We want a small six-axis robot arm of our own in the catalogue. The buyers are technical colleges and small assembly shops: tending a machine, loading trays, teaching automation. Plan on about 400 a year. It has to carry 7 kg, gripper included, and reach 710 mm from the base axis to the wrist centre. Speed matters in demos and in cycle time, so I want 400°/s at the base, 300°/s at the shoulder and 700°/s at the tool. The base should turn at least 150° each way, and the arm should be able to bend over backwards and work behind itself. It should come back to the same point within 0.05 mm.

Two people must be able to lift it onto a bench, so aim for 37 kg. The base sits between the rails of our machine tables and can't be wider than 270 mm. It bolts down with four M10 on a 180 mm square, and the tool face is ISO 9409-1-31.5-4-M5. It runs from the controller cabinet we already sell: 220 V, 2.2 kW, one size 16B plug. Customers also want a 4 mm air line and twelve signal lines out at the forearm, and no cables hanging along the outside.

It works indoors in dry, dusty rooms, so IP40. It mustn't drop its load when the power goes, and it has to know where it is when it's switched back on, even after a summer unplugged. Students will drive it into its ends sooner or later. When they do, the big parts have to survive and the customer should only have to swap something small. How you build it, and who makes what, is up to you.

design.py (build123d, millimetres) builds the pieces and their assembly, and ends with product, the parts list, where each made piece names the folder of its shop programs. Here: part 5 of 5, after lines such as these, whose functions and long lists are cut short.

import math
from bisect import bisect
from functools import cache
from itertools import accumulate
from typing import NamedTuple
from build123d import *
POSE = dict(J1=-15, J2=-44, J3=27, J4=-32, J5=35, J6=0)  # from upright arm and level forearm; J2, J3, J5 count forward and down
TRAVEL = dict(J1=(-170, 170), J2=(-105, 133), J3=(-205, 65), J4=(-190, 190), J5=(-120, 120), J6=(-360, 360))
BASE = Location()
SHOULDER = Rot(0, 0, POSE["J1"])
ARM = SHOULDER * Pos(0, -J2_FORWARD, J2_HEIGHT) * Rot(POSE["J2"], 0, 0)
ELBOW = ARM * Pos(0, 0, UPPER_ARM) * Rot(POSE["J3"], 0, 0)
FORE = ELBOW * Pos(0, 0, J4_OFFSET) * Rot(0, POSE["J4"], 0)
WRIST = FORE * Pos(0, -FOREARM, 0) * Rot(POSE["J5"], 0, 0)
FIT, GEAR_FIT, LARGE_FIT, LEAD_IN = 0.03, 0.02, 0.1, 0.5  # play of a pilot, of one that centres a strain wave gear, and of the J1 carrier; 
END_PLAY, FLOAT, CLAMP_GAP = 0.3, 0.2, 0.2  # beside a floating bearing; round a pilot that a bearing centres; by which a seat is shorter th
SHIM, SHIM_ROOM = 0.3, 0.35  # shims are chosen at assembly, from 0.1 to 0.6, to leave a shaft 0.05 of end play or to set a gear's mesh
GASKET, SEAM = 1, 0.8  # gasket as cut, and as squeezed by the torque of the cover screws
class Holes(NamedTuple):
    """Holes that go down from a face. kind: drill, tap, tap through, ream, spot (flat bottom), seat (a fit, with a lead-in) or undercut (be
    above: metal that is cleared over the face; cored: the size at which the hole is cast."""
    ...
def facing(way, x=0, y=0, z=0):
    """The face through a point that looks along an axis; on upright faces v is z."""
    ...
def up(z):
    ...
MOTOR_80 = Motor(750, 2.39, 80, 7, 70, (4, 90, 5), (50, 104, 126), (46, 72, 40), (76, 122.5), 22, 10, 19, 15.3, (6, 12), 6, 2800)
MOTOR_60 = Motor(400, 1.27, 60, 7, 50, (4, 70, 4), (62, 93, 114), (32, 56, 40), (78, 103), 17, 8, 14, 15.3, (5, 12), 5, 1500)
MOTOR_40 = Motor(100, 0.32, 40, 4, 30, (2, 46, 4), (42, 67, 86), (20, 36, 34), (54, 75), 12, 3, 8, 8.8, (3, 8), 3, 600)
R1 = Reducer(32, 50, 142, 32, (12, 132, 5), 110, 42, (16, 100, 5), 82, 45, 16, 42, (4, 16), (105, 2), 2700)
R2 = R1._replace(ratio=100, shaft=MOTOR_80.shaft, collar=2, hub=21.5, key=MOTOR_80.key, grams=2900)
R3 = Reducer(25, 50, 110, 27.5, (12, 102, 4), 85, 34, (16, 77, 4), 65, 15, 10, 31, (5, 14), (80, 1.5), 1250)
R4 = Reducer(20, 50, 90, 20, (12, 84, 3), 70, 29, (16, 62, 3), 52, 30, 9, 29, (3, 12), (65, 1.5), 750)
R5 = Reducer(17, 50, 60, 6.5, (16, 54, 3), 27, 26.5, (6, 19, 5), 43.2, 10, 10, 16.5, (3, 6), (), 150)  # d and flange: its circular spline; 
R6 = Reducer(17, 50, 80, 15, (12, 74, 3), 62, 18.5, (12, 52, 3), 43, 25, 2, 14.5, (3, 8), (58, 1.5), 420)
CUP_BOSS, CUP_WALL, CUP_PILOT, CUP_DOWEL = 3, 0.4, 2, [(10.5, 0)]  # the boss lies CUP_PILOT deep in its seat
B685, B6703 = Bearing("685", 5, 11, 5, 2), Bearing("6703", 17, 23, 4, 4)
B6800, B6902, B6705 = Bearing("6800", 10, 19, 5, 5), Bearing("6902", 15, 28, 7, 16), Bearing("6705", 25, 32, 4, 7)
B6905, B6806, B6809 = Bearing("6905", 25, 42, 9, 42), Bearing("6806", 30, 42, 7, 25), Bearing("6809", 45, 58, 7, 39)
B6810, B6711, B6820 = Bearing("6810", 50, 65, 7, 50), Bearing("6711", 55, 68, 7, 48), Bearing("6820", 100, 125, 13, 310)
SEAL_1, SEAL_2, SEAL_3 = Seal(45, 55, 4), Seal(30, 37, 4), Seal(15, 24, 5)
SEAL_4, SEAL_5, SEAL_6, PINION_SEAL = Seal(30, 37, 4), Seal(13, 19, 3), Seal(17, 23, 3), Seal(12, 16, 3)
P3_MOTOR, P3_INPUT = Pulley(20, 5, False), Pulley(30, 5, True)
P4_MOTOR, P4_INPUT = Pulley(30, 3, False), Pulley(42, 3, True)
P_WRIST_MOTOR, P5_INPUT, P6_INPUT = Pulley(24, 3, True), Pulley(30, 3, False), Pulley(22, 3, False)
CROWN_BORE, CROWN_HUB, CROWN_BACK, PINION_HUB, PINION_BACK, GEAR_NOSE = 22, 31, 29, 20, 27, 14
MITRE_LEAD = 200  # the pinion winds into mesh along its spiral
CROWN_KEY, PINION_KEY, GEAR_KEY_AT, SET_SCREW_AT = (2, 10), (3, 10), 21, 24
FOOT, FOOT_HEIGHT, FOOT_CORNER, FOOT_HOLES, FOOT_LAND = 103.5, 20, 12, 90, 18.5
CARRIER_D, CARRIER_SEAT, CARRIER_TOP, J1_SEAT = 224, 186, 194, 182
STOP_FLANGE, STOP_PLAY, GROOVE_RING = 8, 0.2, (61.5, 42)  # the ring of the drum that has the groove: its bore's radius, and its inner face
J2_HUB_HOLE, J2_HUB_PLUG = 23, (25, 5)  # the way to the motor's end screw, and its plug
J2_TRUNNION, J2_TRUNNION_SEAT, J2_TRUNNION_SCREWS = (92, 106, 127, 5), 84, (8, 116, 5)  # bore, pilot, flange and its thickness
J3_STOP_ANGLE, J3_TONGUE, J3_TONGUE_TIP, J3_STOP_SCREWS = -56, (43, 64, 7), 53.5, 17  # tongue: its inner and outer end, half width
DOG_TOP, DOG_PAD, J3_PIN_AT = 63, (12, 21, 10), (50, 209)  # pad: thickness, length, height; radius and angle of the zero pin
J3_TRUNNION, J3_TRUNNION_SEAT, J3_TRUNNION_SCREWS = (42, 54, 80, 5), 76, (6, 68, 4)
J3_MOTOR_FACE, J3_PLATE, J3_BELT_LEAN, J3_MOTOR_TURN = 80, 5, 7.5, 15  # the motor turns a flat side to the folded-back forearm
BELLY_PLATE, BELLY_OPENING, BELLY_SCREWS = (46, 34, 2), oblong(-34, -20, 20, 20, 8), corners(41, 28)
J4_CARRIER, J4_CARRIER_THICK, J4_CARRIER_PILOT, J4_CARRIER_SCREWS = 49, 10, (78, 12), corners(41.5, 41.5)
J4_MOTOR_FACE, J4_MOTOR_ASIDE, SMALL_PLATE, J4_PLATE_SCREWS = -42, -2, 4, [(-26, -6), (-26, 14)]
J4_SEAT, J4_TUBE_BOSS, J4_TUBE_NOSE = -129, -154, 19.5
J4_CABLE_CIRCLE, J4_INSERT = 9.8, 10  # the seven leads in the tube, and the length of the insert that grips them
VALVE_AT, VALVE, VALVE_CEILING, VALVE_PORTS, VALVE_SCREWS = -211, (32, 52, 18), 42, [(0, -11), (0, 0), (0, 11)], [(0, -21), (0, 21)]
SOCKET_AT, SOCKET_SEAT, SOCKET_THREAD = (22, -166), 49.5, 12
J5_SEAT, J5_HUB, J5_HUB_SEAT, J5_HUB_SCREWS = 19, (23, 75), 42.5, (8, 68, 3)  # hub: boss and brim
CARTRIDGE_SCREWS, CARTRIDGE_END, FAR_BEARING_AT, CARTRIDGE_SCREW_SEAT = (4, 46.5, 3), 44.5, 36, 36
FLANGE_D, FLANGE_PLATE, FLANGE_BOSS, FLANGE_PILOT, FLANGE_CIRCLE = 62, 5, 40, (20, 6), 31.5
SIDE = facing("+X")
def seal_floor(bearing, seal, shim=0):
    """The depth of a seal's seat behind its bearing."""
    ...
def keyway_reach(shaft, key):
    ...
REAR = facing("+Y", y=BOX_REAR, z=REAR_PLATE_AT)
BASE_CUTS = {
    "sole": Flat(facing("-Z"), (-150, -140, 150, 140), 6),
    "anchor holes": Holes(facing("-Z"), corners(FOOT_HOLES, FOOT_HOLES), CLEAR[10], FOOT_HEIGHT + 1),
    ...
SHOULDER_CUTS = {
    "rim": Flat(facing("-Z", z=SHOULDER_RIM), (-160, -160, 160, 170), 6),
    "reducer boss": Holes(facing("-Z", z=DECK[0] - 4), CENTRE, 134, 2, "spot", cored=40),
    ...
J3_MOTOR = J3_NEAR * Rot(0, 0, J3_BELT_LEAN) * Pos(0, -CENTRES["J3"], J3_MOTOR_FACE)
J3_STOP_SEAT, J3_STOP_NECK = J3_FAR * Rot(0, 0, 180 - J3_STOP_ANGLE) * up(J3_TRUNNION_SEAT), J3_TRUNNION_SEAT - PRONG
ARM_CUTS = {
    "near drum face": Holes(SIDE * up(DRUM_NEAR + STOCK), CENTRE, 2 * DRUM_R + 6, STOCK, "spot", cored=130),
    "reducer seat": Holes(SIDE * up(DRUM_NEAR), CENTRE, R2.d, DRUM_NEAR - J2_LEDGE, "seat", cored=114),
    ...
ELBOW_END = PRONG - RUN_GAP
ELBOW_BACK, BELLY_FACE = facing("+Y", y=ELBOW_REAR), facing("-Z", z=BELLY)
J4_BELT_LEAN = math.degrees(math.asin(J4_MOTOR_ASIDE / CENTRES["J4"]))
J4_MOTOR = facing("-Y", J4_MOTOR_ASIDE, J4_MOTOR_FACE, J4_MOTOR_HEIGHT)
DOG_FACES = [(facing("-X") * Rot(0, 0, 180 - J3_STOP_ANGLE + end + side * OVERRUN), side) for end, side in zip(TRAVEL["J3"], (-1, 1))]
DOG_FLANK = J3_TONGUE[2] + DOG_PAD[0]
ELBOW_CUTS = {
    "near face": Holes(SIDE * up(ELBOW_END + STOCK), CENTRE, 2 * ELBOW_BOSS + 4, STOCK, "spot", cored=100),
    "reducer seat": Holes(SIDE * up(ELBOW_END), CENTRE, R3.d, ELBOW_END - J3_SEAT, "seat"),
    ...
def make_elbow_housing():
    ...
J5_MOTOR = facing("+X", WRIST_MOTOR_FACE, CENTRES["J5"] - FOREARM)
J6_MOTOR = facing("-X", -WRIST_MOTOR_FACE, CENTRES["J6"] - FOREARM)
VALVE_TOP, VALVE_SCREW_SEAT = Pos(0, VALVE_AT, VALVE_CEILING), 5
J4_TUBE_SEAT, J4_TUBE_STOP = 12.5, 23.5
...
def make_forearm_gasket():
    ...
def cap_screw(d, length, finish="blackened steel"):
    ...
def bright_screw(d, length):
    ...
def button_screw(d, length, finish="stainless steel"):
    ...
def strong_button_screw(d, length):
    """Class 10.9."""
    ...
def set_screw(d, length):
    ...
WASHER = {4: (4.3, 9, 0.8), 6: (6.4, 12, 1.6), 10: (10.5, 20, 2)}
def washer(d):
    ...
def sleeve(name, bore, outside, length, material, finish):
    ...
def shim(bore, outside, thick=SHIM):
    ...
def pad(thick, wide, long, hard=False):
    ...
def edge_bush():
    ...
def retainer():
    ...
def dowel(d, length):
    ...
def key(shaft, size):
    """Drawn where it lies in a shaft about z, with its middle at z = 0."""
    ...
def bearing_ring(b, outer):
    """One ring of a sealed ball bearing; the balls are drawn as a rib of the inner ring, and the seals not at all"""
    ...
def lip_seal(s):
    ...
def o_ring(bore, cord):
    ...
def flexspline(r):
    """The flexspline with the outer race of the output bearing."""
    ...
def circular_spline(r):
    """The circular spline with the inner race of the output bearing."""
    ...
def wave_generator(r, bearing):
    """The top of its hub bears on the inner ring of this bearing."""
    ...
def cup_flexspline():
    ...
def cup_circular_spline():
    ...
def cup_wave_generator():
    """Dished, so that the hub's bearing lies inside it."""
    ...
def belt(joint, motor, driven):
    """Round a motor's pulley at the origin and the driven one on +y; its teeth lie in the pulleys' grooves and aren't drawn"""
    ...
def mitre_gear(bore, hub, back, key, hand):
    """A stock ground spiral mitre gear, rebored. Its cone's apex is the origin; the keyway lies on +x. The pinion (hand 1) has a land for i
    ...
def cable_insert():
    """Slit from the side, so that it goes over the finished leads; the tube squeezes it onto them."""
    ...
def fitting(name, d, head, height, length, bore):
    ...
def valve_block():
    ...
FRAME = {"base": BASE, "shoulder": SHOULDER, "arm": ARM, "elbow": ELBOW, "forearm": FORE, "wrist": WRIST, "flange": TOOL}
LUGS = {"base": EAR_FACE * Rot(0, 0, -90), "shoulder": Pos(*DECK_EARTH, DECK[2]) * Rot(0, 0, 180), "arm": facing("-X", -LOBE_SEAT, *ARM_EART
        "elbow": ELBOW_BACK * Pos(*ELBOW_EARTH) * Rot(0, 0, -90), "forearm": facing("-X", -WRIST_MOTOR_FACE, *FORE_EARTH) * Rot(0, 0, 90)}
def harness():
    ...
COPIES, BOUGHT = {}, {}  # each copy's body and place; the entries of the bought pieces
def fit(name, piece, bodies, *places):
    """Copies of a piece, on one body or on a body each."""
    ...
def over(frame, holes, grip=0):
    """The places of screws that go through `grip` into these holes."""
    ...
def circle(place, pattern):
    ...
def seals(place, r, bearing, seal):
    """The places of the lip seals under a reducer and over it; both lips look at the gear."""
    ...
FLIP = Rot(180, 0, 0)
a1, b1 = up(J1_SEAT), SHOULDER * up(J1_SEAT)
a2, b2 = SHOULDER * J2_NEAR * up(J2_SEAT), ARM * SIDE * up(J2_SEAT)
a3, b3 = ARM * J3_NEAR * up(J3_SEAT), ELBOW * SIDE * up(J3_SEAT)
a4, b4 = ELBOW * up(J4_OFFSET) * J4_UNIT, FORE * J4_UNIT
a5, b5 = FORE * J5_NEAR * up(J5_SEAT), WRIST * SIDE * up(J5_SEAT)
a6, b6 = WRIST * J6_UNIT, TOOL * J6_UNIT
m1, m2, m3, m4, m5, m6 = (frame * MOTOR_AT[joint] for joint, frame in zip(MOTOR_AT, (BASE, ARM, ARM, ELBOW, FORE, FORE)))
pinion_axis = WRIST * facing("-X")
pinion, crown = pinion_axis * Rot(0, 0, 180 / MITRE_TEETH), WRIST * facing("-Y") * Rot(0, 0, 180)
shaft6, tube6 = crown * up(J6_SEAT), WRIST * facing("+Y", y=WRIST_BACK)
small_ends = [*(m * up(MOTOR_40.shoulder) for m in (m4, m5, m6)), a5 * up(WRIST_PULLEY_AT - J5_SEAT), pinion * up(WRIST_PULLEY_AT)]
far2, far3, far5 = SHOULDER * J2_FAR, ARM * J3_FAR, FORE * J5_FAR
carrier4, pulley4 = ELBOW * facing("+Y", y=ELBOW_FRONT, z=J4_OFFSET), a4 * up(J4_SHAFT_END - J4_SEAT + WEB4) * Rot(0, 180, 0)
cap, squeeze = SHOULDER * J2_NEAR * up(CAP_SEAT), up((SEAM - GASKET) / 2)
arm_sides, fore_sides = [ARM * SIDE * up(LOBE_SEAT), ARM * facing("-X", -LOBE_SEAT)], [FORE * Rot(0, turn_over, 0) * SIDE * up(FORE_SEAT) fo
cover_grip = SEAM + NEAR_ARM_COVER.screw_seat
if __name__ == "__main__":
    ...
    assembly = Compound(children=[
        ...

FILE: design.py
        *fit("J3 input pulley", make_j3_input_pulley(), "J3 input", a3 * up(J3_PULLEY_AT)),  # J3 input pulley
        *fit("J3 motor pulley", make_j3_motor_pulley(), "J3 rotor", m3 * up(MOTOR_60.shoulder + P3_MOTOR.flange)),  # J3 motor pulley
        *fit("J3 belt", belt("J3", P3_MOTOR, P3_INPUT), "arm", ARM * J3_MOTOR * up(MOTOR_60.shoulder)),  # J3 belt
        *fit("J3 motor plate", make_j3_motor_plate(), "arm", ARM * J3_MOTOR),  # J3 motor plate
        *fit("J3 plate washer", washer(4), "arm", *over(ARM, ARM_CUTS["motor threads"], J3_PLATE)),  # J3 plate washer
        *fit("J3 plate screw", cap_screw(4, 12), "arm", *over(ARM, ARM_CUTS["motor threads"], J3_PLATE + WASHER[4][2])),  # J3 plate screw
        *fit("J3 support bearing outer ring", bearing_ring(B6810, True), "elbow", far3 * up(ELBOW_END - B6810.width)),  # J3 support bearing outer ring
        *fit("J3 support bearing inner ring", bearing_ring(B6810, False), "arm", far3 * up(ELBOW_END - B6810.width)),  # J3 support bearing inner ring
        *fit("J3 trunnion", make_j3_trunnion(), "arm", far3),  # J3 trunnion
        *fit("J3 trunnion screw", cap_screw(4, 12), "arm", *over(far3, TRUNNION3_CUTS["screw holes"])),  # J3 trunnion screw
        *fit("J3 stop", make_j3_stop(), "arm", ARM * J3_STOP_SEAT * FLIP),  # J3 stop
        *fit("J3 stop screw", strong_button_screw(6, 16), "arm", *over(ARM, ARM_CUTS["stop threads"], STOP_FLANGE)),  # J3 stop screw
        *fit("J3 stop buffer", pad(*DOG_PAD, hard=True), "elbow", *(ELBOW * face * Pos(J3_TONGUE[0] + DOG_PAD[1] / 2 - 0.5, side * DOG_FLANK, DOG_TOP - DOG_PAD[2] / 2) * Rot(90 * side, 0, 0) for face, side in DOG_FACES)),  # J3 stop buffer
        # ---- elbow
        *fit("Elbow housing", make_elbow_housing(), "elbow", ELBOW),  # Elbow housing
        *fit("Elbow plug screw", bright_screw(4, 6), "elbow", *over(ELBOW, ELBOW_CUTS["plug thread"])),  # Elbow plug screw
        *fit("Elbow gasket", make_elbow_gasket(), "elbow", ELBOW * ELBOW_BACK * squeeze),  # Elbow gasket
        *fit("Elbow cover", make_elbow_cover(), "elbow", ELBOW * ELBOW_BACK * up(SEAM)),  # Elbow cover
        *fit("Elbow cover screw", bright_screw(3, 10), "elbow", *over(ELBOW, ELBOW_CUTS["rear threads"], cover_grip)),  # Elbow cover screw
        *fit("Belly plate", make_belly_plate(), "elbow", ELBOW * BELLY_FACE),  # Belly plate
        *fit("Belly screw", button_screw(3, 6), "elbow", *over(ELBOW, ELBOW_CUTS["belly threads"], BELLY_PLATE[2])),  # Belly screw
        # ---- J4
        *fit("J4 carrier", make_j4_carrier(), "elbow", carrier4),  # J4 carrier
        *fit("J4 carrier screw", cap_screw(5, 12), "elbow", *over(ELBOW, ELBOW_CUTS["carrier threads"], J4_CARRIER_THICK - CARRIER4_SINK)),  # J4 carrier screw
        *fit("J4 flexspline", flexspline(R4), "forearm", b4),  # J4 flexspline
        *fit("J4 circular spline", circular_spline(R4), "elbow", a4),  # J4 circular spline
        *fit("J4 wave generator", wave_generator(R4, B6806), "J4 input", a4),  # J4 wave generator
        *fit("J4 O-ring", o_ring(*R4.o_ring), "forearm", b4 * up(0.4 * R4.o_ring[1])),  # J4 O-ring
        *fit("J4 reducer screw", cap_screw(3, 25), "forearm", *circle(b4 * up(R4.flange), R4.outer)),  # J4 reducer screw
        *fit("J4 output screw", cap_screw(3, 20), "elbow", *circle(carrier4 * up(CARRIER4_TOP), R4.inner)),  # J4 output screw
        *fit("J4 input shaft", make_j4_input_shaft(), "J4 input", a4),  # J4 input shaft
        *fit("J4 key", key(R4.seat, R4.key), "J4 input", a4 * up(key_middle(R4))),  # J4 key
        *fit("J4 bearing outer ring", bearing_ring(B6806, True), ["forearm", "elbow"], a4 * FLIP, a4 * up(R4.hub)),  # J4 bearing outer ring
        *fit("J4 bearing inner ring", bearing_ring(B6806, False), "J4 input", a4 * FLIP, a4 * up(R4.hub)),  # J4 bearing inner ring
        *fit("J4 shim", shim(SEAL_4.outside, B6806.outside - 0.2), "elbow", a4 * up(R4.hub + B6806.width + SHIM_ROOM - SHIM)),  # J4 shim
        *fit("J4 lip seal", lip_seal(SEAL_4), ["forearm", "elbow"], *seals(a4, R4, B6806, SEAL_4)),  # J4 lip seal
        *fit("J4 guide tube", make_j4_guide_tube(), "forearm", b4),  # J4 guide tube
        *fit("J4 tube bush", edge_bush(), "forearm", b4 * up(TUBE4_END)),  # J4 tube bush
        *fit("J4 cable insert", cable_insert(), "forearm", FORE * facing("-Y", y=J4_SEAT - J4_TUBE_STOP + J4_INSERT + 2)),  # J4 cable insert
        *fit("J4 input pulley", make_j4_input_pulley(), "J4 input", pulley4),  # J4 input pulley
        *fit("J4 pulley screw", cap_screw(2.5, 8), "J4 input", *over(pulley4, J4_WHEEL.cuts["screw holes"])),  # J4 pulley screw
        *fit("J4 belt", belt("J4", P4_MOTOR, P4_INPUT), "elbow", ELBOW * J4_MOTOR * up(MOTOR_40.shoulder) * Rot(0, 0, J4_BELT_LEAN)),  # J4 belt
        *fit("J4 motor plate", make_j4_motor_plate(), "elbow", ELBOW * J4_MOTOR),  # J4 motor plate
        *fit("J4 plate washer", washer(4), "elbow", *over(ELBOW, ELBOW_CUTS["motor threads"], SMALL_PLATE)),  # J4 plate washer
        *fit("J4 plate screw", cap_screw(4, 12), "elbow", *over(ELBOW, ELBOW_CUTS["motor threads"], SMALL_PLATE + WASHER[4][2])),  # J4 plate screw
        # ---- forearm
        *fit("Forearm", make_forearm(), "forearm", FORE),  # Forearm
        *fit("Forearm gasket", make_forearm_gasket(), "forearm", *(side * squeeze for side in fore_sides)),  # Forearm gasket
        *fit("Forearm cover", make_forearm_cover(), "forearm", *(side * up(SEAM) for side in fore_sides)),  # Forearm cover
        *fit("Near forearm cover screw", bright_screw(3, 10), "forearm", *over(FORE, FOREARM_CUTS["near cover threads"], cover_grip)),  # Near forearm cover screw
        *fit("Far forearm cover screw", bright_screw(3, 10), "forearm", *over(FORE, FOREARM_CUTS["far cover threads"], cover_grip)),  # Far forearm cover screw
        *fit("Valve block", valve_block(), "forearm", FORE * VALVE_TOP),  # Valve block
        *fit("Valve screw", button_screw(3, 10), "forearm", *(FORE * VALVE_TOP * Pos(*at, VALVE_SCREW_SEAT) for at in VALVE_SCREWS)),  # Valve screw
        *fit("User socket", fitting("keyed 12-pin panel socket, M12 x 1.5", 12, 17, 10, SOCKET_THREAD, 8), "forearm", *over(FORE, FOREARM_CUTS["socket thread"])),  # User socket
        *fit("Wrist motor plate", make_wrist_motor_plate(), "forearm", FORE * J5_MOTOR, FORE * J6_MOTOR),  # Wrist motor plate
        *fit("Wrist plate washer", washer(4), "forearm", *(p for side in ("near", "far") for p in over(FORE, FOREARM_CUTS[f"{side} motor threads"], SMALL_PLATE))),  # Wrist plate washer
        *fit("Wrist plate screw", cap_screw(4, 10), "forearm", *(p for side in ("near", "far") for p in over(FORE, FOREARM_CUTS[f"{side} motor threads"], SMALL_PLATE + WASHER[4][2]))),  # Wrist plate screw
        # ---- J5
        *fit("J5 flexspline", cup_flexspline(), "wrist", b5),  # J5 flexspline
        *fit("J5 circular spline", cup_circular_spline(), "forearm", a5),  # J5 circular spline
        *fit("J5 wave generator", cup_wave_generator(), "J5 input", a5),  # J5 wave generator
        *fit("J5 flexspline dowel", dowel(3, 8), "wrist", *over(WRIST, WRIST_CUTS["flexspline dowel"], -5.2)),  # J5 flexspline dowel
        *fit("J5 output screw", cap_screw(5, 10), "wrist", *circle(b5 * up(CUP_BOSS), R5.inner)),  # J5 output screw
        *fit("J5 bearing ring", make_j5_bearing_ring(), "forearm", a5),  # J5 bearing ring
        *fit("J5 near bearing outer ring", bearing_ring(B6711, True), "wrist", a5 * up(NEAR_RING)),  # J5 near bearing outer ring
        *fit("J5 near bearing inner ring", bearing_ring(B6711, False), "forearm", a5 * up(NEAR_RING)),  # J5 near bearing inner ring
        *fit("J5 input shaft", make_j5_input_shaft(), "J5 input", a5),  # J5 input shaft
        *fit("J5 key", key(R5.shaft, R5.key), "J5 input", a5 * up(key_middle(R5))),  # J5 key
        *fit("J5 pilot bearing outer ring", bearing_ring(B685, True), "wrist", a5 * FLIP),  # J5 pilot bearing outer ring
        *fit("J5 pilot bearing inner ring", bearing_ring(B685, False), "J5 input", a5 * FLIP),  # J5 pilot bearing inner ring
        *fit("J5 shim", shim(B685.bore, 6.8), "J5 input", a5 * up(SHIM_ROOM - SHIM)),  # J5 shim
        *fit("J5 bearing outer ring", bearing_ring(B6800, True), "forearm", a5 * up(R5.hub)),  # J5 bearing outer ring
        *fit("J5 bearing inner ring", bearing_ring(B6800, False), "J5 input", a5 * up(R5.hub)),  # J5 bearing inner ring
        *fit("J5 seal sleeve", sleeve("hardened and ground seal sleeve", B6800.bore, SEAL_5.bore, WRIST_PULLEY_AT - J5_SEAT - HUB5_WEB, "bearing steel 100Cr6", "steel"), "J5 input", a5 * up(HUB5_WEB)),  # J5 seal sleeve
        *fit("J5 lip seal", lip_seal(SEAL_5), "forearm", a5 * up(HUB5_WEB + 1 + SEAL_5.width) * FLIP),  # J5 lip seal
        *fit("J5 hub", make_j5_hub(), "forearm", a5),  # J5 hub
        *fit("J5 hub screw", cap_screw(3, 12), "forearm", *over(a5, HUB5_CUTS["screw holes"])),  # J5 hub screw
        *fit("J5 reducer screw", button_screw(3, 14), "forearm", *circle(a5 * up(HUB5_TOP), R5.outer)),  # J5 reducer screw
        *fit("J5 input pulley", make_j5_input_pulley(), "J5 input", small_ends[3] * up(-J5_WHEEL.ends[0])),  # J5 input pulley
        *fit("J5 belt", belt("J5", P_WRIST_MOTOR, P5_INPUT), "forearm", FORE * J5_MOTOR * up(MOTOR_40.shoulder) * Rot(0, 0, 90)),  # J5 belt
        *fit("J5 support shim", shim(B6711.bore, 2 * CARTRIDGE_FLANGE[0]), "wrist", far5 * up(CARTRIDGE_FLANGE[1])),  # J5 support shim
        *fit("J5 support bearing outer ring", bearing_ring(B6711, True), "forearm", far5 * up(FAR_BEARING_AT)),  # J5 support bearing outer ring
        *fit("J5 support bearing inner ring", bearing_ring(B6711, False), "wrist", far5 * up(FAR_BEARING_AT)),  # J5 support bearing inner ring
        *fit("J5 retaining ring", retainer(), "forearm", far5 * up(FAR_BEARING_AT + B6711.width)),  # J5 retaining ring
        # ---- wrist and J6
        *fit("Wrist body", make_wrist_body(), "wrist", WRIST),  # Wrist body
        *fit("Grease plug, thread sealant", set_screw(5, 6), "wrist", *over(WRIST, WRIST_CUTS["grease port"], -0.2)),  # Grease plug, thread sealant
        *fit("J6 cartridge", make_j6_cartridge(), "wrist", pinion_axis),  # J6 cartridge
        *fit("J6 cartridge screw", cap_screw(3, 12), "wrist", *circle(pinion_axis * up(CARTRIDGE_SCREW_SEAT), CARTRIDGE_SCREWS)),  # J6 cartridge screw
        *fit("Pinion bearing outer ring", bearing_ring(B6800, True), "wrist", pinion * up(PINION_BACK), pinion * up(CARTRIDGE_END - B6800.width)),  # Pinion bearing outer ring
        *fit("Pinion bearing inner ring", bearing_ring(B6800, False), "J6 pinion", pinion * up(PINION_BACK), pinion * up(CARTRIDGE_END - B6800.width)),  # Pinion bearing inner ring
        *fit("Pinion spacer", sleeve("hardened and ground seal sleeve", B6800.bore, PINION_SEAL.bore, CARTRIDGE_END - PINION_BACK - 2 * B6800.width - SHIM, "bearing steel 100Cr6", "steel"), "J6 pinion", pinion * up(PINION_BACK + B6800.width)),  # Pinion spacer
        *fit("Pinion bearing shim", shim(B6800.bore, PINION_SEAL.bore), "J6 pinion", pinion * up(CARTRIDGE_END - B6800.width - SHIM)),  # Pinion bearing shim
        *fit("Pinion lip seal", lip_seal(PINION_SEAL), "wrist", pinion * up(PINION_SEAL_AT + PINION_SEAL.width) * FLIP),  # Pinion lip seal
        *fit("J6 pinion shaft", make_j6_pinion_shaft(), "J6 pinion", pinion),  # J6 pinion shaft
        *fit("Pinion key", key(B6800.bore, PINION_KEY), "J6 pinion", pinion * up(GEAR_KEY_AT)),  # Pinion key
        *fit("Mitre pinion", mitre_gear(B6800.bore, PINION_HUB, PINION_BACK - SHIM, PINION_KEY, 1), "J6 pinion", pinion),  # Mitre pinion
        *fit("Pinion mesh shim", shim(B6800.bore, 12.8), "J6 pinion", pinion * up(PINION_BACK - SHIM)),  # Pinion mesh shim
        *fit("Pinion shim", shim(B6800.bore, 12.8, WRIST_PULLEY_AT - CARTRIDGE_END), "J6 pinion", pinion * up(CARTRIDGE_END)),  # Pinion shim
        *fit("J6 input pulley", make_j6_input_pulley(), "J6 pinion", small_ends[4] * up(-J6_WHEEL.ends[0])),  # J6 input pulley
        *fit("J6 belt", belt("J6", P_WRIST_MOTOR, P6_INPUT), "forearm", FORE * J6_MOTOR * up(MOTOR_40.shoulder) * Rot(0, 0, -90)),  # J6 belt
        *fit("Mitre crown gear", mitre_gear(CROWN_BORE, CROWN_HUB, CROWN_BACK, CROWN_KEY, -1), "J6 input", crown),  # Mitre crown gear
        *fit("Crown key", key(CROWN_BORE, CROWN_KEY), "J6 input", crown * up(GEAR_KEY_AT)),  # Crown key
        *fit("Crown mesh shim", shim(CROWN_BORE, 28), "J6 input", crown * up(CROWN_BACK)),  # Crown mesh shim
        *fit("Gear set screw, thread lock", set_screw(3, 4), "J6 input", crown * SIDE * Pos(0, SET_SCREW_AT, keyway_reach(CROWN_BORE, CROWN_KEY) - 0.1 + 4)),  # Gear set screw, thread lock
        *fit("J6 input shaft", make_j6_input_shaft(), "J6 input", shaft6),  # J6 input shaft
        *fit("J6 key", key(R6.seat, R6.key), "J6 input", shaft6 * up(key_middle(R6))),  # J6 key
        *fit("J6 rear bearing outer ring", bearing_ring(B6905, True), "wrist", a6 * FLIP),  # J6 rear bearing outer ring
        *fit("J6 rear bearing inner ring", bearing_ring(B6905, False), "J6 input", a6 * FLIP),  # J6 rear bearing inner ring
        *fit("J6 front bearing outer ring", bearing_ring(B6705, True), "flange", a6 * up(R6.hub)),  # J6 front bearing outer ring
        *fit("J6 front bearing inner ring", bearing_ring(B6705, False), "J6 input", a6 * up(R6.hub)),  # J6 front bearing inner ring
        *fit("J6 shim", shim(29.4, B6705.outside - 0.2), "flange", a6 * up(FLANGE_FLOOR - SHIM)),  # J6 shim
        *fit("J6 flexspline", flexspline(R6), "wrist", a6),  # J6 flexspline
        *fit("J6 circular spline", circular_spline(R6), "flange", b6),  # J6 circular spline
        *fit("J6 wave generator", wave_generator(R6, B6705), "J6 input", shaft6),  # J6 wave generator
        *fit("J6 O-ring", o_ring(*R6.o_ring), "wrist", a6 * up(0.4 * R6.o_ring[1])),  # J6 O-ring
        *fit("J6 reducer screw", bright_screw(3, 20), "wrist", *circle(a6 * up(R6.flange), R6.outer)),  # J6 reducer screw
        *fit("Tool flange", make_tool_flange(), "flange", b6),  # Tool flange
        *fit("Flange screw", bright_screw(3, 12), "flange", *over(b6, FLANGE_CUTS["screw holes"])),  # Flange screw
        *fit("J6 guide tube", make_j6_guide_tube(), "flange", b6),  # J6 guide tube
        *fit("J6 tube bearing outer ring", bearing_ring(B6703, True), "wrist", tube6 * up(-seal_floor(B6703, SEAL_6))),  # J6 tube bearing outer ring
        *fit("J6 tube bearing inner ring", bearing_ring(B6703, False), "flange", tube6 * up(-seal_floor(B6703, SEAL_6))),  # J6 tube bearing inner ring
        *fit("J6 lip seal", lip_seal(SEAL_6), "wrist", tube6 * FLIP),  # J6 lip seal
    ])

    # ================================================================ order of assembly
    def copies(*names):
        return [copy for name in names for copy in COPIES if name in (copy, copy.rpartition("-")[0])]

    def toward(place, x=0, y=0, z=0):
        return [round(v, 5) for v in (place * Pos(x, y, z)).position - place.position]

    def put(*names, side=1, travel=330):
        """These copies come along their own z, from above (1) or from below (-1)."""
        return {"put": copies(*names), "from": toward(COPIES[copies(*names)[0]][1], z=side), "travel": travel}

    def each(*names, side=1):
        return [put(name, side=side) for name in names]

    def keyed(name, side=1, lift=4.5):
        """A key drops into its seat from the side."""
        place = COPIES[copies(name)[0]][1]
        return {"put": copies(name), "path": [toward(place, x=lift), toward(place, z=side * 150)]}

    def built(name, place, *steps, side=1, travel=330):
        """A group that is built on the bench, and then comes along the z of `place`."""
        return [{"group": name, "steps": list(steps)}, {"put": [f"@{name}"], "from": toward(place, z=side), "travel": travel}]

    def bearing(name, k=1, side=1):
        return put(f"{name} outer ring-{k}", f"{name} inner ring-{k}", side=side)

    def reducer(joint):
        return put(f"{joint} flexspline", f"{joint} circular spline", f"{joint} wave generator")

    def motor(size, k=1, side=1):
        return put(*(f"{size} motor {part}-{k}" for part in ("stator", "rotor", "brake", "encoder")), side=side)

    def small_motor(k, plate_name):
        return [motor("150 W", k) if k < 3 else motor("100 W"), put(plate_name), put(f"Small motor screw-{2 * k - 1}", f"Small motor screw-{2 * k}"), keyed(f"Small motor key-{k}")]

    def small_pulley(k, pulley):
        return each(pulley, f"Small motor end washer-{k}", f"Small motor end screw, thread lock-{k}")

    def wrist_input(k, pulley):
        return [keyed(f"Wrist input key-{k}", lift=2.5), *each(pulley, f"Wrist input end washer-{k}", f"Wrist input end screw, thread lock-{k}")]

    def wrist_motor(joint, k, place):
        return [*built(f"{joint} motor", place, *small_motor(k + 1, f"Wrist motor plate-{k}")), *(put(f"{name}-{2 * k - 1}", f"{name}-{2 * k}") for name in ("Wrist plate washer", "Wrist plate screw")),
                put(f"{joint} belt"), *small_pulley(k + 1, f"Wrist motor pulley-{k}")]

    def on_shaft(joint, place, gear, *steps):
        """On the bench press: the gear onto the keyed shaft, then the bearings, by their inner rings. Their outer rings slide into the links."""
        return built(f"{joint} shaft", place, put(f"{joint} input shaft"), keyed(f"{joint} key"), gear, *(steps or [bearing(f"{joint} bearing", k) for k in (1, 2)]))

    def earthed(body):
        k = list(LUGS).index(body) + 1
        return each(f"{body.capitalize()} earth lug", f"Lug lock washer-{k}", f"Lug screw-{k}")

    def glued(name):
        return [put(copy, travel=8) for copy in copies(name)]

    # A belt meets one of its pulleys at the open end of the teeth; the motor is then drawn back in its slots.
    # The harness is drawn in link by link as the arm grows, with its contacts crimped on; the plugs' housings are clipped over them at the motors. It has no steps of its own here
    # The plate screws are put in loose, and are tightened only when the belt is tensioned
    # Screws get thread lock, dowels retaining compound, the gears grease and the reducers' output faces liquid sealant, none of which is drawn
    order = [
        *each("Base", "J1 carrier dowel", "Tie post"), *earthed("base"),
        *built("J1 drive", a1, *each("J1 carrier", "J1 lip seal-1", "J1 O-ring"), *on_shaft("J1", a1, reducer("J1")), put("J1 reducer screw"),
               put("J1 input pulley", side=-1), put("J1 pulley screw"), put("Motor spacer", side=-1),
               *built("J1 motor", m1, motor("750 W"), *each("J1 motor plate", "J1 motor screw"), keyed("750 W motor key-1"),
                      *each("J1 motor pulley", "750 W motor end washer-1", "750 W motor end screw, thread lock-1", "J1 belt"), side=-1),
               *each("J1 plate washer", "J1 plate screw")),
        put("J1 carrier screw"), *built("J1 stop", BASE, put("J1 stop"), *glued("J1 stop buffer")), *each("J1 stop screw", "J1 shim"),
        *built("shoulder", SHOULDER, put("Shoulder"), put("Ring", side=-1), put("J1 lip seal-2")),
        *each("J1 output screw", "J1 guide tube", "J1 tube screw"), *earthed("shoulder"), *each("Floor cover", "Floor screw", "Slope screw"),
        {"group": "upper arm", "steps": [put("Upper arm"), bearing("J2 support bearing"), *each("J3 hub dowel", "Ear screw"),
                                         *built("J2 gear", b2, *each("J2 motor adapter", "J2 lip seal", "J2 O-ring"), reducer("J2")), put("J2 reducer screw")]},
        {"put": ["@upper arm"], "path": [toward(SHOULDER, x=-0.7), toward(SHOULDER, z=450)]},
        *each("J2 hub O-ring", "J2 hub", "J2 output screw"),
        *built("J2 motor", m2, motor("750 W", 2), keyed("750 W motor key-2"), side=-1),

        *each("J2 motor screw, thread sealant", "J2 sealing washer", "750 W motor end screw, thread lock-2", "J2 hub plug", "J2 trunnion", "J2 trunnion screw",
              "J2 cable ring", "Cable ring screw, thread lock", "J2 cable tray", "Cable tray screw, thread lock"),
        *built("J2 stop", far2, *each("J2 stop", "J2 buffer pin", "J2 stop buffer")), put("J2 stop screw"),
        *built("elbow", ARM, *each("Elbow housing", "J3 O-ring"), put("J3 flexspline", "J3 circular spline"), *each("J3 reducer screw", "Elbow plug screw", "Belly plate", "Belly screw"),
               bearing("J3 support bearing"), *glued("J3 stop buffer")),
        *on_shaft("J3", a3, put("J3 wave generator")), put("J3 shim"),
        *built("J3 hub", a3, put("J3 hub"), put("J3 lip seal")),
        *each("J3 hub screw", "J3 output screw", "J3 trunnion", "J3 trunnion screw"), put("J3 stop", side=-1), put("J3 stop screw"), keyed("J3 pulley key"),
        *built("J3 motor", m3, motor("400 W"), *each("J3 motor plate", "J3 motor screw"), keyed("400 W motor key"), *each("J3 motor pulley", "J3 end washer-1", "J3 end screw, thread lock-1")),
        *each("J3 plate washer", "J3 plate screw", "J3 belt", "J3 input pulley", "J3 end washer-2", "J3 end screw, thread lock-2"),
        *built("forearm", a4, *each("Forearm", "J4 guide tube", "J4 tube bush"), {"put": ["J4 cable insert-1"], "path": [toward(FORE, y=-60), toward(FORE, x=150)]},
               {"put": ["Valve block-1"], "path": [toward(FORE, z=-33), toward(FORE, x=150)]}, *each("Valve screw", "User socket", "J4 lip seal-1", "J4 O-ring"),
               *on_shaft("J4", a4, reducer("J4")), *each("J4 reducer screw", "J4 shim"),
               *built("J4 carrier", a4, put("J4 carrier"), put("J4 lip seal-2")),
               put("J4 output screw"), put("J4 input pulley", side=-1), put("J4 pulley screw"), side=-1),
        put("J4 carrier screw"),
        *built("J4 motor", m4, *small_motor(1, "J4 motor plate"), *small_pulley(1, "J4 motor pulley"), put("J4 belt"), side=-1), *each("J4 plate washer", "J4 plate screw"),
        *built("wrist", a6, put("Wrist body"), bearing("J5 pilot bearing", side=-1), bearing("J5 near bearing"), *each("J5 flexspline dowel", "J6 O-ring"),
               *on_shaft("J6", a6, reducer("J6"), bearing("J6 rear bearing"), bearing("J6 front bearing"), put("Crown mesh shim", side=-1), keyed("Crown key", -1),
                         put("Mitre crown gear", side=-1), put("Gear set screw, thread lock", travel=40)),
               *each("J6 reducer screw", "J6 shim"),
               *built("tool flange", a6, put("Tool flange"), put("J6 guide tube", side=-1)),
               put("Flange screw"), bearing("J6 tube bearing"), put("J6 lip seal", side=-1), put("Grease plug, thread sealant")),
        *each("J5 bearing ring", "J5 flexspline", "J5 output screw", "J5 circular spline"),
        *built("J5 drive", a5, put("J5 hub"), bearing("J5 bearing", side=-1), put("J5 lip seal", side=-1),
               *built("J5 shaft", a5, put("J5 input shaft"), keyed("J5 key"), put("J5 wave generator"), put("J5 shim", side=-1), side=-1),
               put("J5 seal sleeve"), *wrist_input(1, "J5 input pulley")),
        *each("J5 reducer screw", "J5 hub screw"),
        {"group": "J6 cartridge", "steps": [put("J6 cartridge"), bearing("Pinion bearing", side=-1), put("Pinion lip seal", side=-1), *each("Pinion spacer", "Pinion bearing shim"), bearing("Pinion bearing", 2),
                                            *built("pinion", pinion, put("J6 pinion shaft"), keyed("Pinion key"), *each("Mitre pinion", "Pinion mesh shim"), side=-1),
                                            put("Pinion shim"), *wrist_input(2, "J6 input pulley")]},
        {"put": ["@J6 cartridge"], "path": [toward(pinion, z=4), toward(pinion, z=330)], "lead": MITRE_LEAD, "at": [round(v, 4) for v in pinion.position]},
        *each("J6 cartridge screw", "J5 support shim"), bearing("J5 support bearing"), put("J5 retaining ring"),
        *wrist_motor("J5", 1, m5), *wrist_motor("J6", 2, m6), *earthed("arm"), *earthed("elbow"), *earthed("forearm"),
        {"put": copies("Cable tie"), "in_place": "tied"}, *each("Cable tie bar", "Arm tie bar screw", "Rear gasket"),
        *built("rear plate", REAR, *each("Rear plate", "Base connector", "Connector screw", "Air inlet", "Air inlet nut", "Board standoff", "Battery board", "Board screw")),
        put("Rear plate screw"),
        *built("battery door", REAR, *each("Battery pack", "Battery door", "Battery screw")),
        *each("Door screw", "Earth plate", "Earth screw", "Cap gasket", "Shoulder cap", "Cap screw", "Shoulder gasket"),
        *built("shoulder cover", far2, put("Shoulder cover"), put("Cover liner", side=-1)),
        *each("Shoulder cover screw", "Arm gasket-1", "Near arm cover", "Near arm cover screw"),
        put("Arm gasket-2", side=-1),
        *each("Far arm cover", "Far arm cover screw", "Elbow gasket", "Elbow cover", "Elbow cover screw",
              "Forearm gasket-1", "Forearm cover-1", "Near forearm cover screw", "Forearm gasket-2", "Forearm cover-2", "Far forearm cover screw"),
        put("Sole cover", side=-1), put("Sole screw"), put("Anchor washer", travel=40), put("Anchor bolt", travel=40),
    ]

    # ================================================================ product
    def made(material, finish, *names):
        return {name: {"folder": name.lower().replace(" ", "_"), "material": material, "finish": finish} for name in names}

    def hinge(name, parent, child, place, sense=1):
        joint = {"name": name, "type": "hinge", "on": parent, "moves": child, "at": [round(v, 4) for v in place.position], "axis": toward(place, z=sense)}
        return joint | ({"range": [end - POSE[name] for end in TRAVEL[name]]} if name in TRAVEL else {})

    def strain_wave(joint, follower, ratio, output):
        return {"follows": follower, "drive": joint, "ratio": ratio, "between": [f"{joint} wave generator-1", f"{joint} {output}-1"], "unit": True}

    def belt_stage(joint, driven, motor_pulley):
        return {"follows": f"{joint} rotor", "drive": driven, "between": [motor_pulley, f"{joint} input pulley-1"], "belt": f"{joint} belt-1"}

    def drive(joint, size, k, rated, peak, speed):
        return {"joint": joint, "by": [f"{size} motor stator-{k}", f"{size} motor rotor-{k}"], "rated": rated, "peak": peak, "speed": speed, "brake": True}

    def at_pose(seconds, **angles):
        return {"move": {joint: angle - POSE[joint] for joint, angle in angles.items()}, "seconds": seconds}

    def point(place, *at):
        return [round(v, 3) for v in (place * Pos(*at)).position]

    def seats(cuts, datum):
        """The bored and reamed holes of a link, measured from the floor and the wall of one seat. A bearing's seat is drawn in the middle of its band."""
        face, _, d, depth, *_ = cuts[datum]
        return {"general": "ISO 2768-mK", "datums": [point(face, d / 2 - 1, 0, -depth), point(face, d / 2, 0, 0.5 - depth)],
                "features": [{"at": point(cut.face, *at, min(4, cut.depth / 2) - cut.depth), "d": round(cut.d, 3), "ra": 1.6,
                              "size": "H7" if cut.d == round(cut.d, 1) else "JS7" if cut.d > 100 else "JS6", "position": 0.06 if cut.d > 100 else 0.04}
                             for cut in cuts.values() if isinstance(cut, Holes) and cut.kind in ("seat", "ream") for at in cut.at]}

    def fits(profile, bands, position=0.025):
        """The pilots, journals and seats of a turned piece. Those of a nominal size have their band in `bands`; the others are drawn in the middle of an IT6 band."""
        sides = list(zip(profile, profile[1:] + profile[:1]))
        outward = sum(r * w - s * z for (r, z, *_), (s, w, *_) in sides)
        bands = {round(d, 3): size for d, size in bands.items()}
        rounds = [(r, (z + w) / 2, bands.get(round(2 * r, 3)), "js6" if (w - z) * outward > 0 else "JS6") for (r, z, *_), (s, w, *_) in sides if r == s]
        return {"general": "ISO 2768-mK", "features": [{"at": [round(r, 4), 0, z], "d": round(2 * r, 3), "size": band or middle, "position": 0.04 if band else position, "ra": 1.6 if band else 0.8}
                                                       for r, z, band, middle in rounds if band or abs(2 * r - round(2 * r, 1)) > 0.005]}

    tolerances = {
        "Base": seats(BASE_CUTS, "carrier seat"), "Wrist body": seats(WRIST_CUTS, "J6 reducer seat"),
        **{name: seats(cuts, "reducer seat") for name, cuts in (("Shoulder", SHOULDER_CUTS), ("Upper arm", ARM_CUTS), ("Elbow housing", ELBOW_CUTS), ("Forearm", FOREARM_CUTS), ("J4 carrier", CARRIER4_CUTS))},
        "J1 carrier": fits(J1_CARRIER, {R1.d: "H7", CARRIER_D - LARGE_FIT: "js7", SEAL_1.outside: "H8"}, 0.03),
        "J2 motor adapter": fits(ADAPTER, {MOTOR_80.pilot: "H7", SEAL_2.outside: "H8"}),
        "J2 hub": fits(HUB2, {J2_HUB_PLUG[0]: "H8"}),
        "J2 trunnion": fits(TRUNNION2, {J2_TRUNNION[1] - FLOAT: "js8"}),
        "J3 hub": fits(HUB3, {SEAL_3.outside: "H8"}),
        "J3 trunnion": fits(TRUNNION3, {J3_TRUNNION[1] - FLOAT: "js8"}),
        "J5 hub": fits(HUB5, {R5.d: "H7", SEAL_5.outside: "H8"}),
        "J6 cartridge": fits(CARTRIDGE, {PINION_SEAL.outside: "H8"}),
        "Tool flange": fits(FLANGE, {FLANGE_PILOT[0]: "H7", FLANGE_BOSS: "h8"}),
        **{name: fits(profile, {}) for name, profile in (
            ("J1 input shaft", J1_SHAFT), ("J3 input shaft", J3_SHAFT), ("J4 input shaft", J4_SHAFT), ("J5 bearing ring", RING5), ("J5 input shaft", J5_SHAFT),
            ("J6 pinion shaft", PINION_SHAFT), ("J6 input shaft", J6_SHAFT), ("J4 guide tube", J4_GUIDE), ("J6 guide tube", J6_GUIDE))},
        **{name: {"general": "ISO 2768-mK", "features": [{"at": [-r, 0, (z + w) / 2], "d": round(2 * r, 3), "size": "H7", "ra": 1.6} for (r, z, *_), (_, w, *_) in [blank.bore[-2:] if blank.key else blank.bore[:2]]]}
           for name, blank in (("J1 motor pulley", J1_MOTOR_WHEEL), ("J1 input pulley", J1_WHEEL), ("J3 motor pulley", J3_MOTOR_WHEEL), ("J3 input pulley", J3_WHEEL), ("J4 motor pulley", J4_MOTOR_WHEEL),
                           ("J4 input pulley", J4_WHEEL), ("Wrist motor pulley", WRIST_MOTOR_WHEEL), ("J5 input pulley", J5_WHEEL), ("J6 input pulley", J6_WHEEL))}}
    tolerances["J4 carrier"]["features"].append({"at": [pilot(J4_CARRIER_PILOT[0]), 0, J4_CARRIER_THICK + 3], "d": 2 * pilot(J4_CARRIER_PILOT[0]), "size": "js7", "position": 0.06, "ra": 1.6})
    tolerances["Tool flange"]["features"].append({"at": [*(round(v, 3) for v in FLANGE_CUTS["pin hole"].at[0]), FLANGE_TOP - 2], "d": FLANGE_CUTS["pin hole"].d, "size": "H7", "position": 0.1, "ra": 1.6})

    WHITE = "#f4f4f6 paint"
    product = {
        "name": "Six-axis articulated robot arm, 7 kg, 710 mm reach",
        "yearly": 400,
        "pieces": {
            **made("aluminium A356", WHITE, "Base", "Shoulder", "Upper arm", "Elbow housing", "Forearm",
                   "Shoulder cap", "Shoulder cover", "Near arm cover", "Far arm cover", "Elbow cover", "Forearm cover"),
            **made("aluminium A356", "#0f6fd6 paint", "Wrist body"),
            **made("aluminium 5052-H32", "#0f6fd6 paint", "Ring"),
            **made("aluminium 5052-H32", WHITE, "Floor cover", "Belly plate"),
            **made("aluminium 5052-H32", "aluminium", "Rear plate", "Sole cover"),
            **made("aluminium 6061-T6", "aluminium", "J1 carrier", "Motor spacer", "J2 motor adapter", "J2 hub", "J2 trunnion", "J3 hub", "J3 trunnion", "J5 hub", "J5 bearing ring", "J6 cartridge", "J4 guide tube"),
            **made("aluminium 7075-T6", "grey anodised aluminium", "J1 motor pulley", "J1 input pulley", "J3 motor pulley", "J3 input pulley",
                   "J4 motor pulley", "J4 input pulley", "Wrist motor pulley", "J5 input pulley", "J6 input pulley"),
            **made("aluminium 6061-T6", "black anodised aluminium", "J4 carrier"),
            **made("alloy steel 42CrMo4", "steel", "J1 input shaft", "J3 input shaft", "J4 input shaft", "J5 input shaft", "J6 input shaft", "J6 pinion shaft"),
            **made("alloy steel 42CrMo4", "blackened steel", "Tool flange"),
            **made("acetal (POM)", "white plastic", "J1 guide tube", "J2 stop buffer"),
            **made("PA12", "white plastic", "J2 cable ring", "J2 cable tray"),
            **made("aluminium 7075-T6", "aluminium", "J2 stop", "J3 stop"),
            **made("stainless steel 304", "stainless steel", "J6 guide tube", "Earth plate"),
            **made("mild steel S235", "zinc steel", "J1 motor plate", "J3 motor plate", "J4 motor plate", "Wrist motor plate", "Battery door", "Cable tie bar"),
            **made("structural steel S355", "zinc steel", "J1 stop"),
            **made("rubber NBR", "black rubber", "Cap gasket", "Shoulder gasket", "Arm gasket", "Elbow gasket", "Forearm gasket", "Rear gasket"),
            **made("FR4", "green", "Battery board"),
            **BOUGHT},
        "bodies": {body: [copy for copy, (carrier, _) in COPIES.items() if carrier == body] for body in dict.fromkeys([*FRAME, *(carrier for carrier, _ in COPIES.values())])},
        # The lip seals and the hub's plug have rubber rims, 0.2 to 0.3 over their seats, and are drawn as fitted
        "joins": [["Ring-1", "Shoulder-1", "glue"], *([copy, "J1 stop-1", "glue"] for copy in copies("J1 stop buffer")), *([copy, "Elbow housing-1", "glue"] for copy in copies("J3 stop buffer")),
                  ["Cover liner-1", "Shoulder cover-1", "glue"], ["Cable tie-1", "J2 cable tray-1", "tie"], ["Cable tie-2", "J2 cable ring-1", "tie"],
                  *([f"J2 stop buffer-{k}", f"J2 buffer pin-{k}", "press"] for k in (1, 2)),
                  *([copy, f"{seat}-1", "press"] for name, seat in (
            ("J1 carrier dowel", "Base"), ("J3 hub dowel", "Upper arm"), ("J5 flexspline dowel", "Wrist body"), ("J2 hub plug", "J2 hub"), ("J2 buffer pin", "J2 stop"),
            ("J4 guide tube", "Forearm"), ("J4 cable insert", "J4 guide tube"), ("J4 tube bush", "J4 guide tube"), ("J6 guide tube", "Tool flange"),
            ("J1 lip seal-1", "J1 carrier"), ("J1 lip seal-2", "Shoulder"), ("J2 lip seal", "J2 motor adapter"), ("J3 lip seal", "J3 hub"),
            ("J4 lip seal-1", "Forearm"), ("J4 lip seal-2", "J4 carrier"), ("J5 lip seal", "J5 hub"), ("J6 lip seal", "Wrist body"), ("Pinion lip seal", "J6 cartridge"),
            ("J2 support bearing outer ring", "Upper arm"), ("J3 support bearing outer ring", "Elbow housing"), ("J5 support bearing outer ring", "Forearm"),
            ("J5 near bearing outer ring", "Wrist body"), ("J5 pilot bearing outer ring", "Wrist body"), ("J5 bearing outer ring", "J5 hub"),
            ("Pinion bearing outer ring", "J6 cartridge"), ("J6 tube bearing outer ring", "Wrist body"),
            *((f"{joint} wave generator", f"{joint} input shaft") for joint in ("J1", "J3", "J4", "J6")),
            *((f"{joint} bearing inner ring", f"{joint} input shaft") for joint in ("J1", "J3", "J4")),
            ("J6 rear bearing inner ring", "J6 input shaft"), ("J6 front bearing inner ring", "J6 input shaft")) for copy in copies(name))],
        "joints": [
            hinge("J1", "base", "shoulder", a1), hinge("J2", "shoulder", "arm", a2), hinge("J3", "arm", "elbow", a3),
            hinge("J4", "elbow", "forearm", a4), hinge("J5", "forearm", "wrist", a5), hinge("J6", "wrist", "flange", a6, -1),
            hinge("J1 input", "base", "J1 input", a1), hinge("J1 rotor", "base", "J1 rotor", m1), hinge("J2 rotor", "arm", "J2 rotor", m2),
            hinge("J3 input", "arm", "J3 input", a3), hinge("J3 rotor", "arm", "J3 rotor", m3),
            hinge("J4 input", "elbow", "J4 input", a4), hinge("J4 rotor", "elbow", "J4 rotor", m4, -1),
            hinge("J5 input", "forearm", "J5 input", a5), hinge("J5 rotor", "forearm", "J5 rotor", m5),
            hinge("J6 input", "wrist", "J6 input", a6, -1), hinge("J6 pinion", "wrist", "J6 pinion", pinion), hinge("J6 rotor", "forearm", "J6 rotor", m6)],
        "couples": [
            strain_wave("J1", "J1 input", R1.ratio + 1, "circular spline"), belt_stage("J1", "J1 input", "J1 motor pulley-1"),
            strain_wave("J2", "J2 rotor", -R2.ratio - 1, "flexspline"),
            strain_wave("J3", "J3 input", -R3.ratio, "flexspline"), belt_stage("J3", "J3 input", "J3 motor pulley-1"),
            strain_wave("J4", "J4 input", -R4.ratio, "flexspline"), belt_stage("J4", "J4 input", "J4 motor pulley-1"),
            strain_wave("J5", "J5 input", -R5.ratio, "flexspline"), belt_stage("J5", "J5 input", "Wrist motor pulley-1"),
            strain_wave("J6", "J6 input", R6.ratio + 1, "circular spline"),
            {"follows": "J6 pinion", "drive": "J6 input", "ratio": 1, "between": ["Mitre pinion-1", "Mitre crown gear-1"]}, belt_stage("J6", "J6 pinion", "Wrist motor pulley-2")],
        # With 70 % for a gear, 96 % for a belt and the drag of the seals, the motors give at least the rated torques; the peaks are within the reducers'.
        "drives": [drive("J1", "750 W", 1, 99, 250, 450), drive("J2", "750 W", 2, 145, 300, 340), drive("J3", "400 W", 1, 60, 127, 510),
                   drive("J4", "150 W", 1, 16.6, 48, 550), drive("J5", "150 W", 2, 16.6, 44, 550), drive("J6", "100 W", 1, 9.4, 23, 820) | {"with": "J5"}],
        "tools": [{"on": "Tool flange-1", "at": [round(v, 2) for v in (b6 * up(FLANGE_TOP)).position], "payload_kg": 7}],
        # Rails, all from the controller's cabinet through the base connector:
        #   motor phases, 220 V from six servo drives, on 18 of the 16 A contacts: J1 and J2 4.3 A (13 A peak, 0.75 mm2), J3 2.6 A (8 A, 0.5 mm2), J4 and J5 1.4 A (4.2 A, 0.3 mm2), J6 0.9 A (2.7 A, 0.3 mm2);
        #   24 V, 2.2 A for the six brakes, each on a relay output of its drive (8 signal contacts), and 0.05 A for the three valves on user outputs (4);
        #   5 V, 0.6 A for the six encoders (4), each with an RS-485 pair to its drive (12); twelve user lines (12), and the screens (6).
        # 3.6 V, 0.3 mA from the battery pack (cables 16 and 17) through the battery board keeps the encoders' turn counts; cable 18 is spliced to their leads behind the connector.
        # The leads aren't jacketed cables, which would not bear the twist, but loose fine-stranded ETFE cores, greased, in a braided sleeve.
        # Leads 1 to 6 go to the power plugs of J1 to J6: phases and earth (1.6, 1.45 or 1.25 across) and the brake pair (1.0 across), all with 0.25 of insulation for 600 V.
        # Leads 7 to 12 go to their encoder plugs: three pairs (0.7 across) in a screen. They share neither sleeve nor plug with the phases.
        # Lead 13 has the twelve user lines and the valve lines, which go on from behind the socket as cable 15.
        # Lead 14 is the 4 mm air tube from the inlet to the valves, 6 bar
        # Leads 19 to 23, 1.5 mm2, earth base, shoulder, upper arm, elbow and forearm, each at a screw of its own.
        # Both ends of the J2 loop are tied, to the tray and to the ring, and the insert grips the harness in the forearm.
        # It is also tied to the two posts in the base, to the bar in the upper arm and to the elbow's rear wall; these ties aren't drawn
        # The stop button is on the pendant; its two channels take the drives' torque off in the cabinet, and the brakes close.
        "cables": harness(),
        "tolerances": tolerances,
        "order": order,
        "show": [at_pose(1.2, J1=-80, J2=10, J3=10, J4=0, J5=70, J6=0), at_pose(0.7, J2=48, J3=12, J5=30), at_pose(0.5, J6=-180), at_pose(0.6, J2=10, J3=0, J5=80),
                 at_pose(1.3, J1=95, J4=90, J5=-60, J6=190), at_pose(0.7, J2=40, J3=-15), at_pose(1.3, **POSE)],
        "stands": False,
        # The user bolts the foot down at all four corners; one of these bolts is drawn
        "mounted": ["Base-1", "Anchor bolt-1"],
        "spec": {"grams": 37000, "volts": 220, "watts": 2200, "ip": 40, "mates": [["Tool flange-1", f"PCD {FLANGE_CIRCLE}"], ["Base-1", f"holes {2 * FOOT_HOLES}"]]},
    }
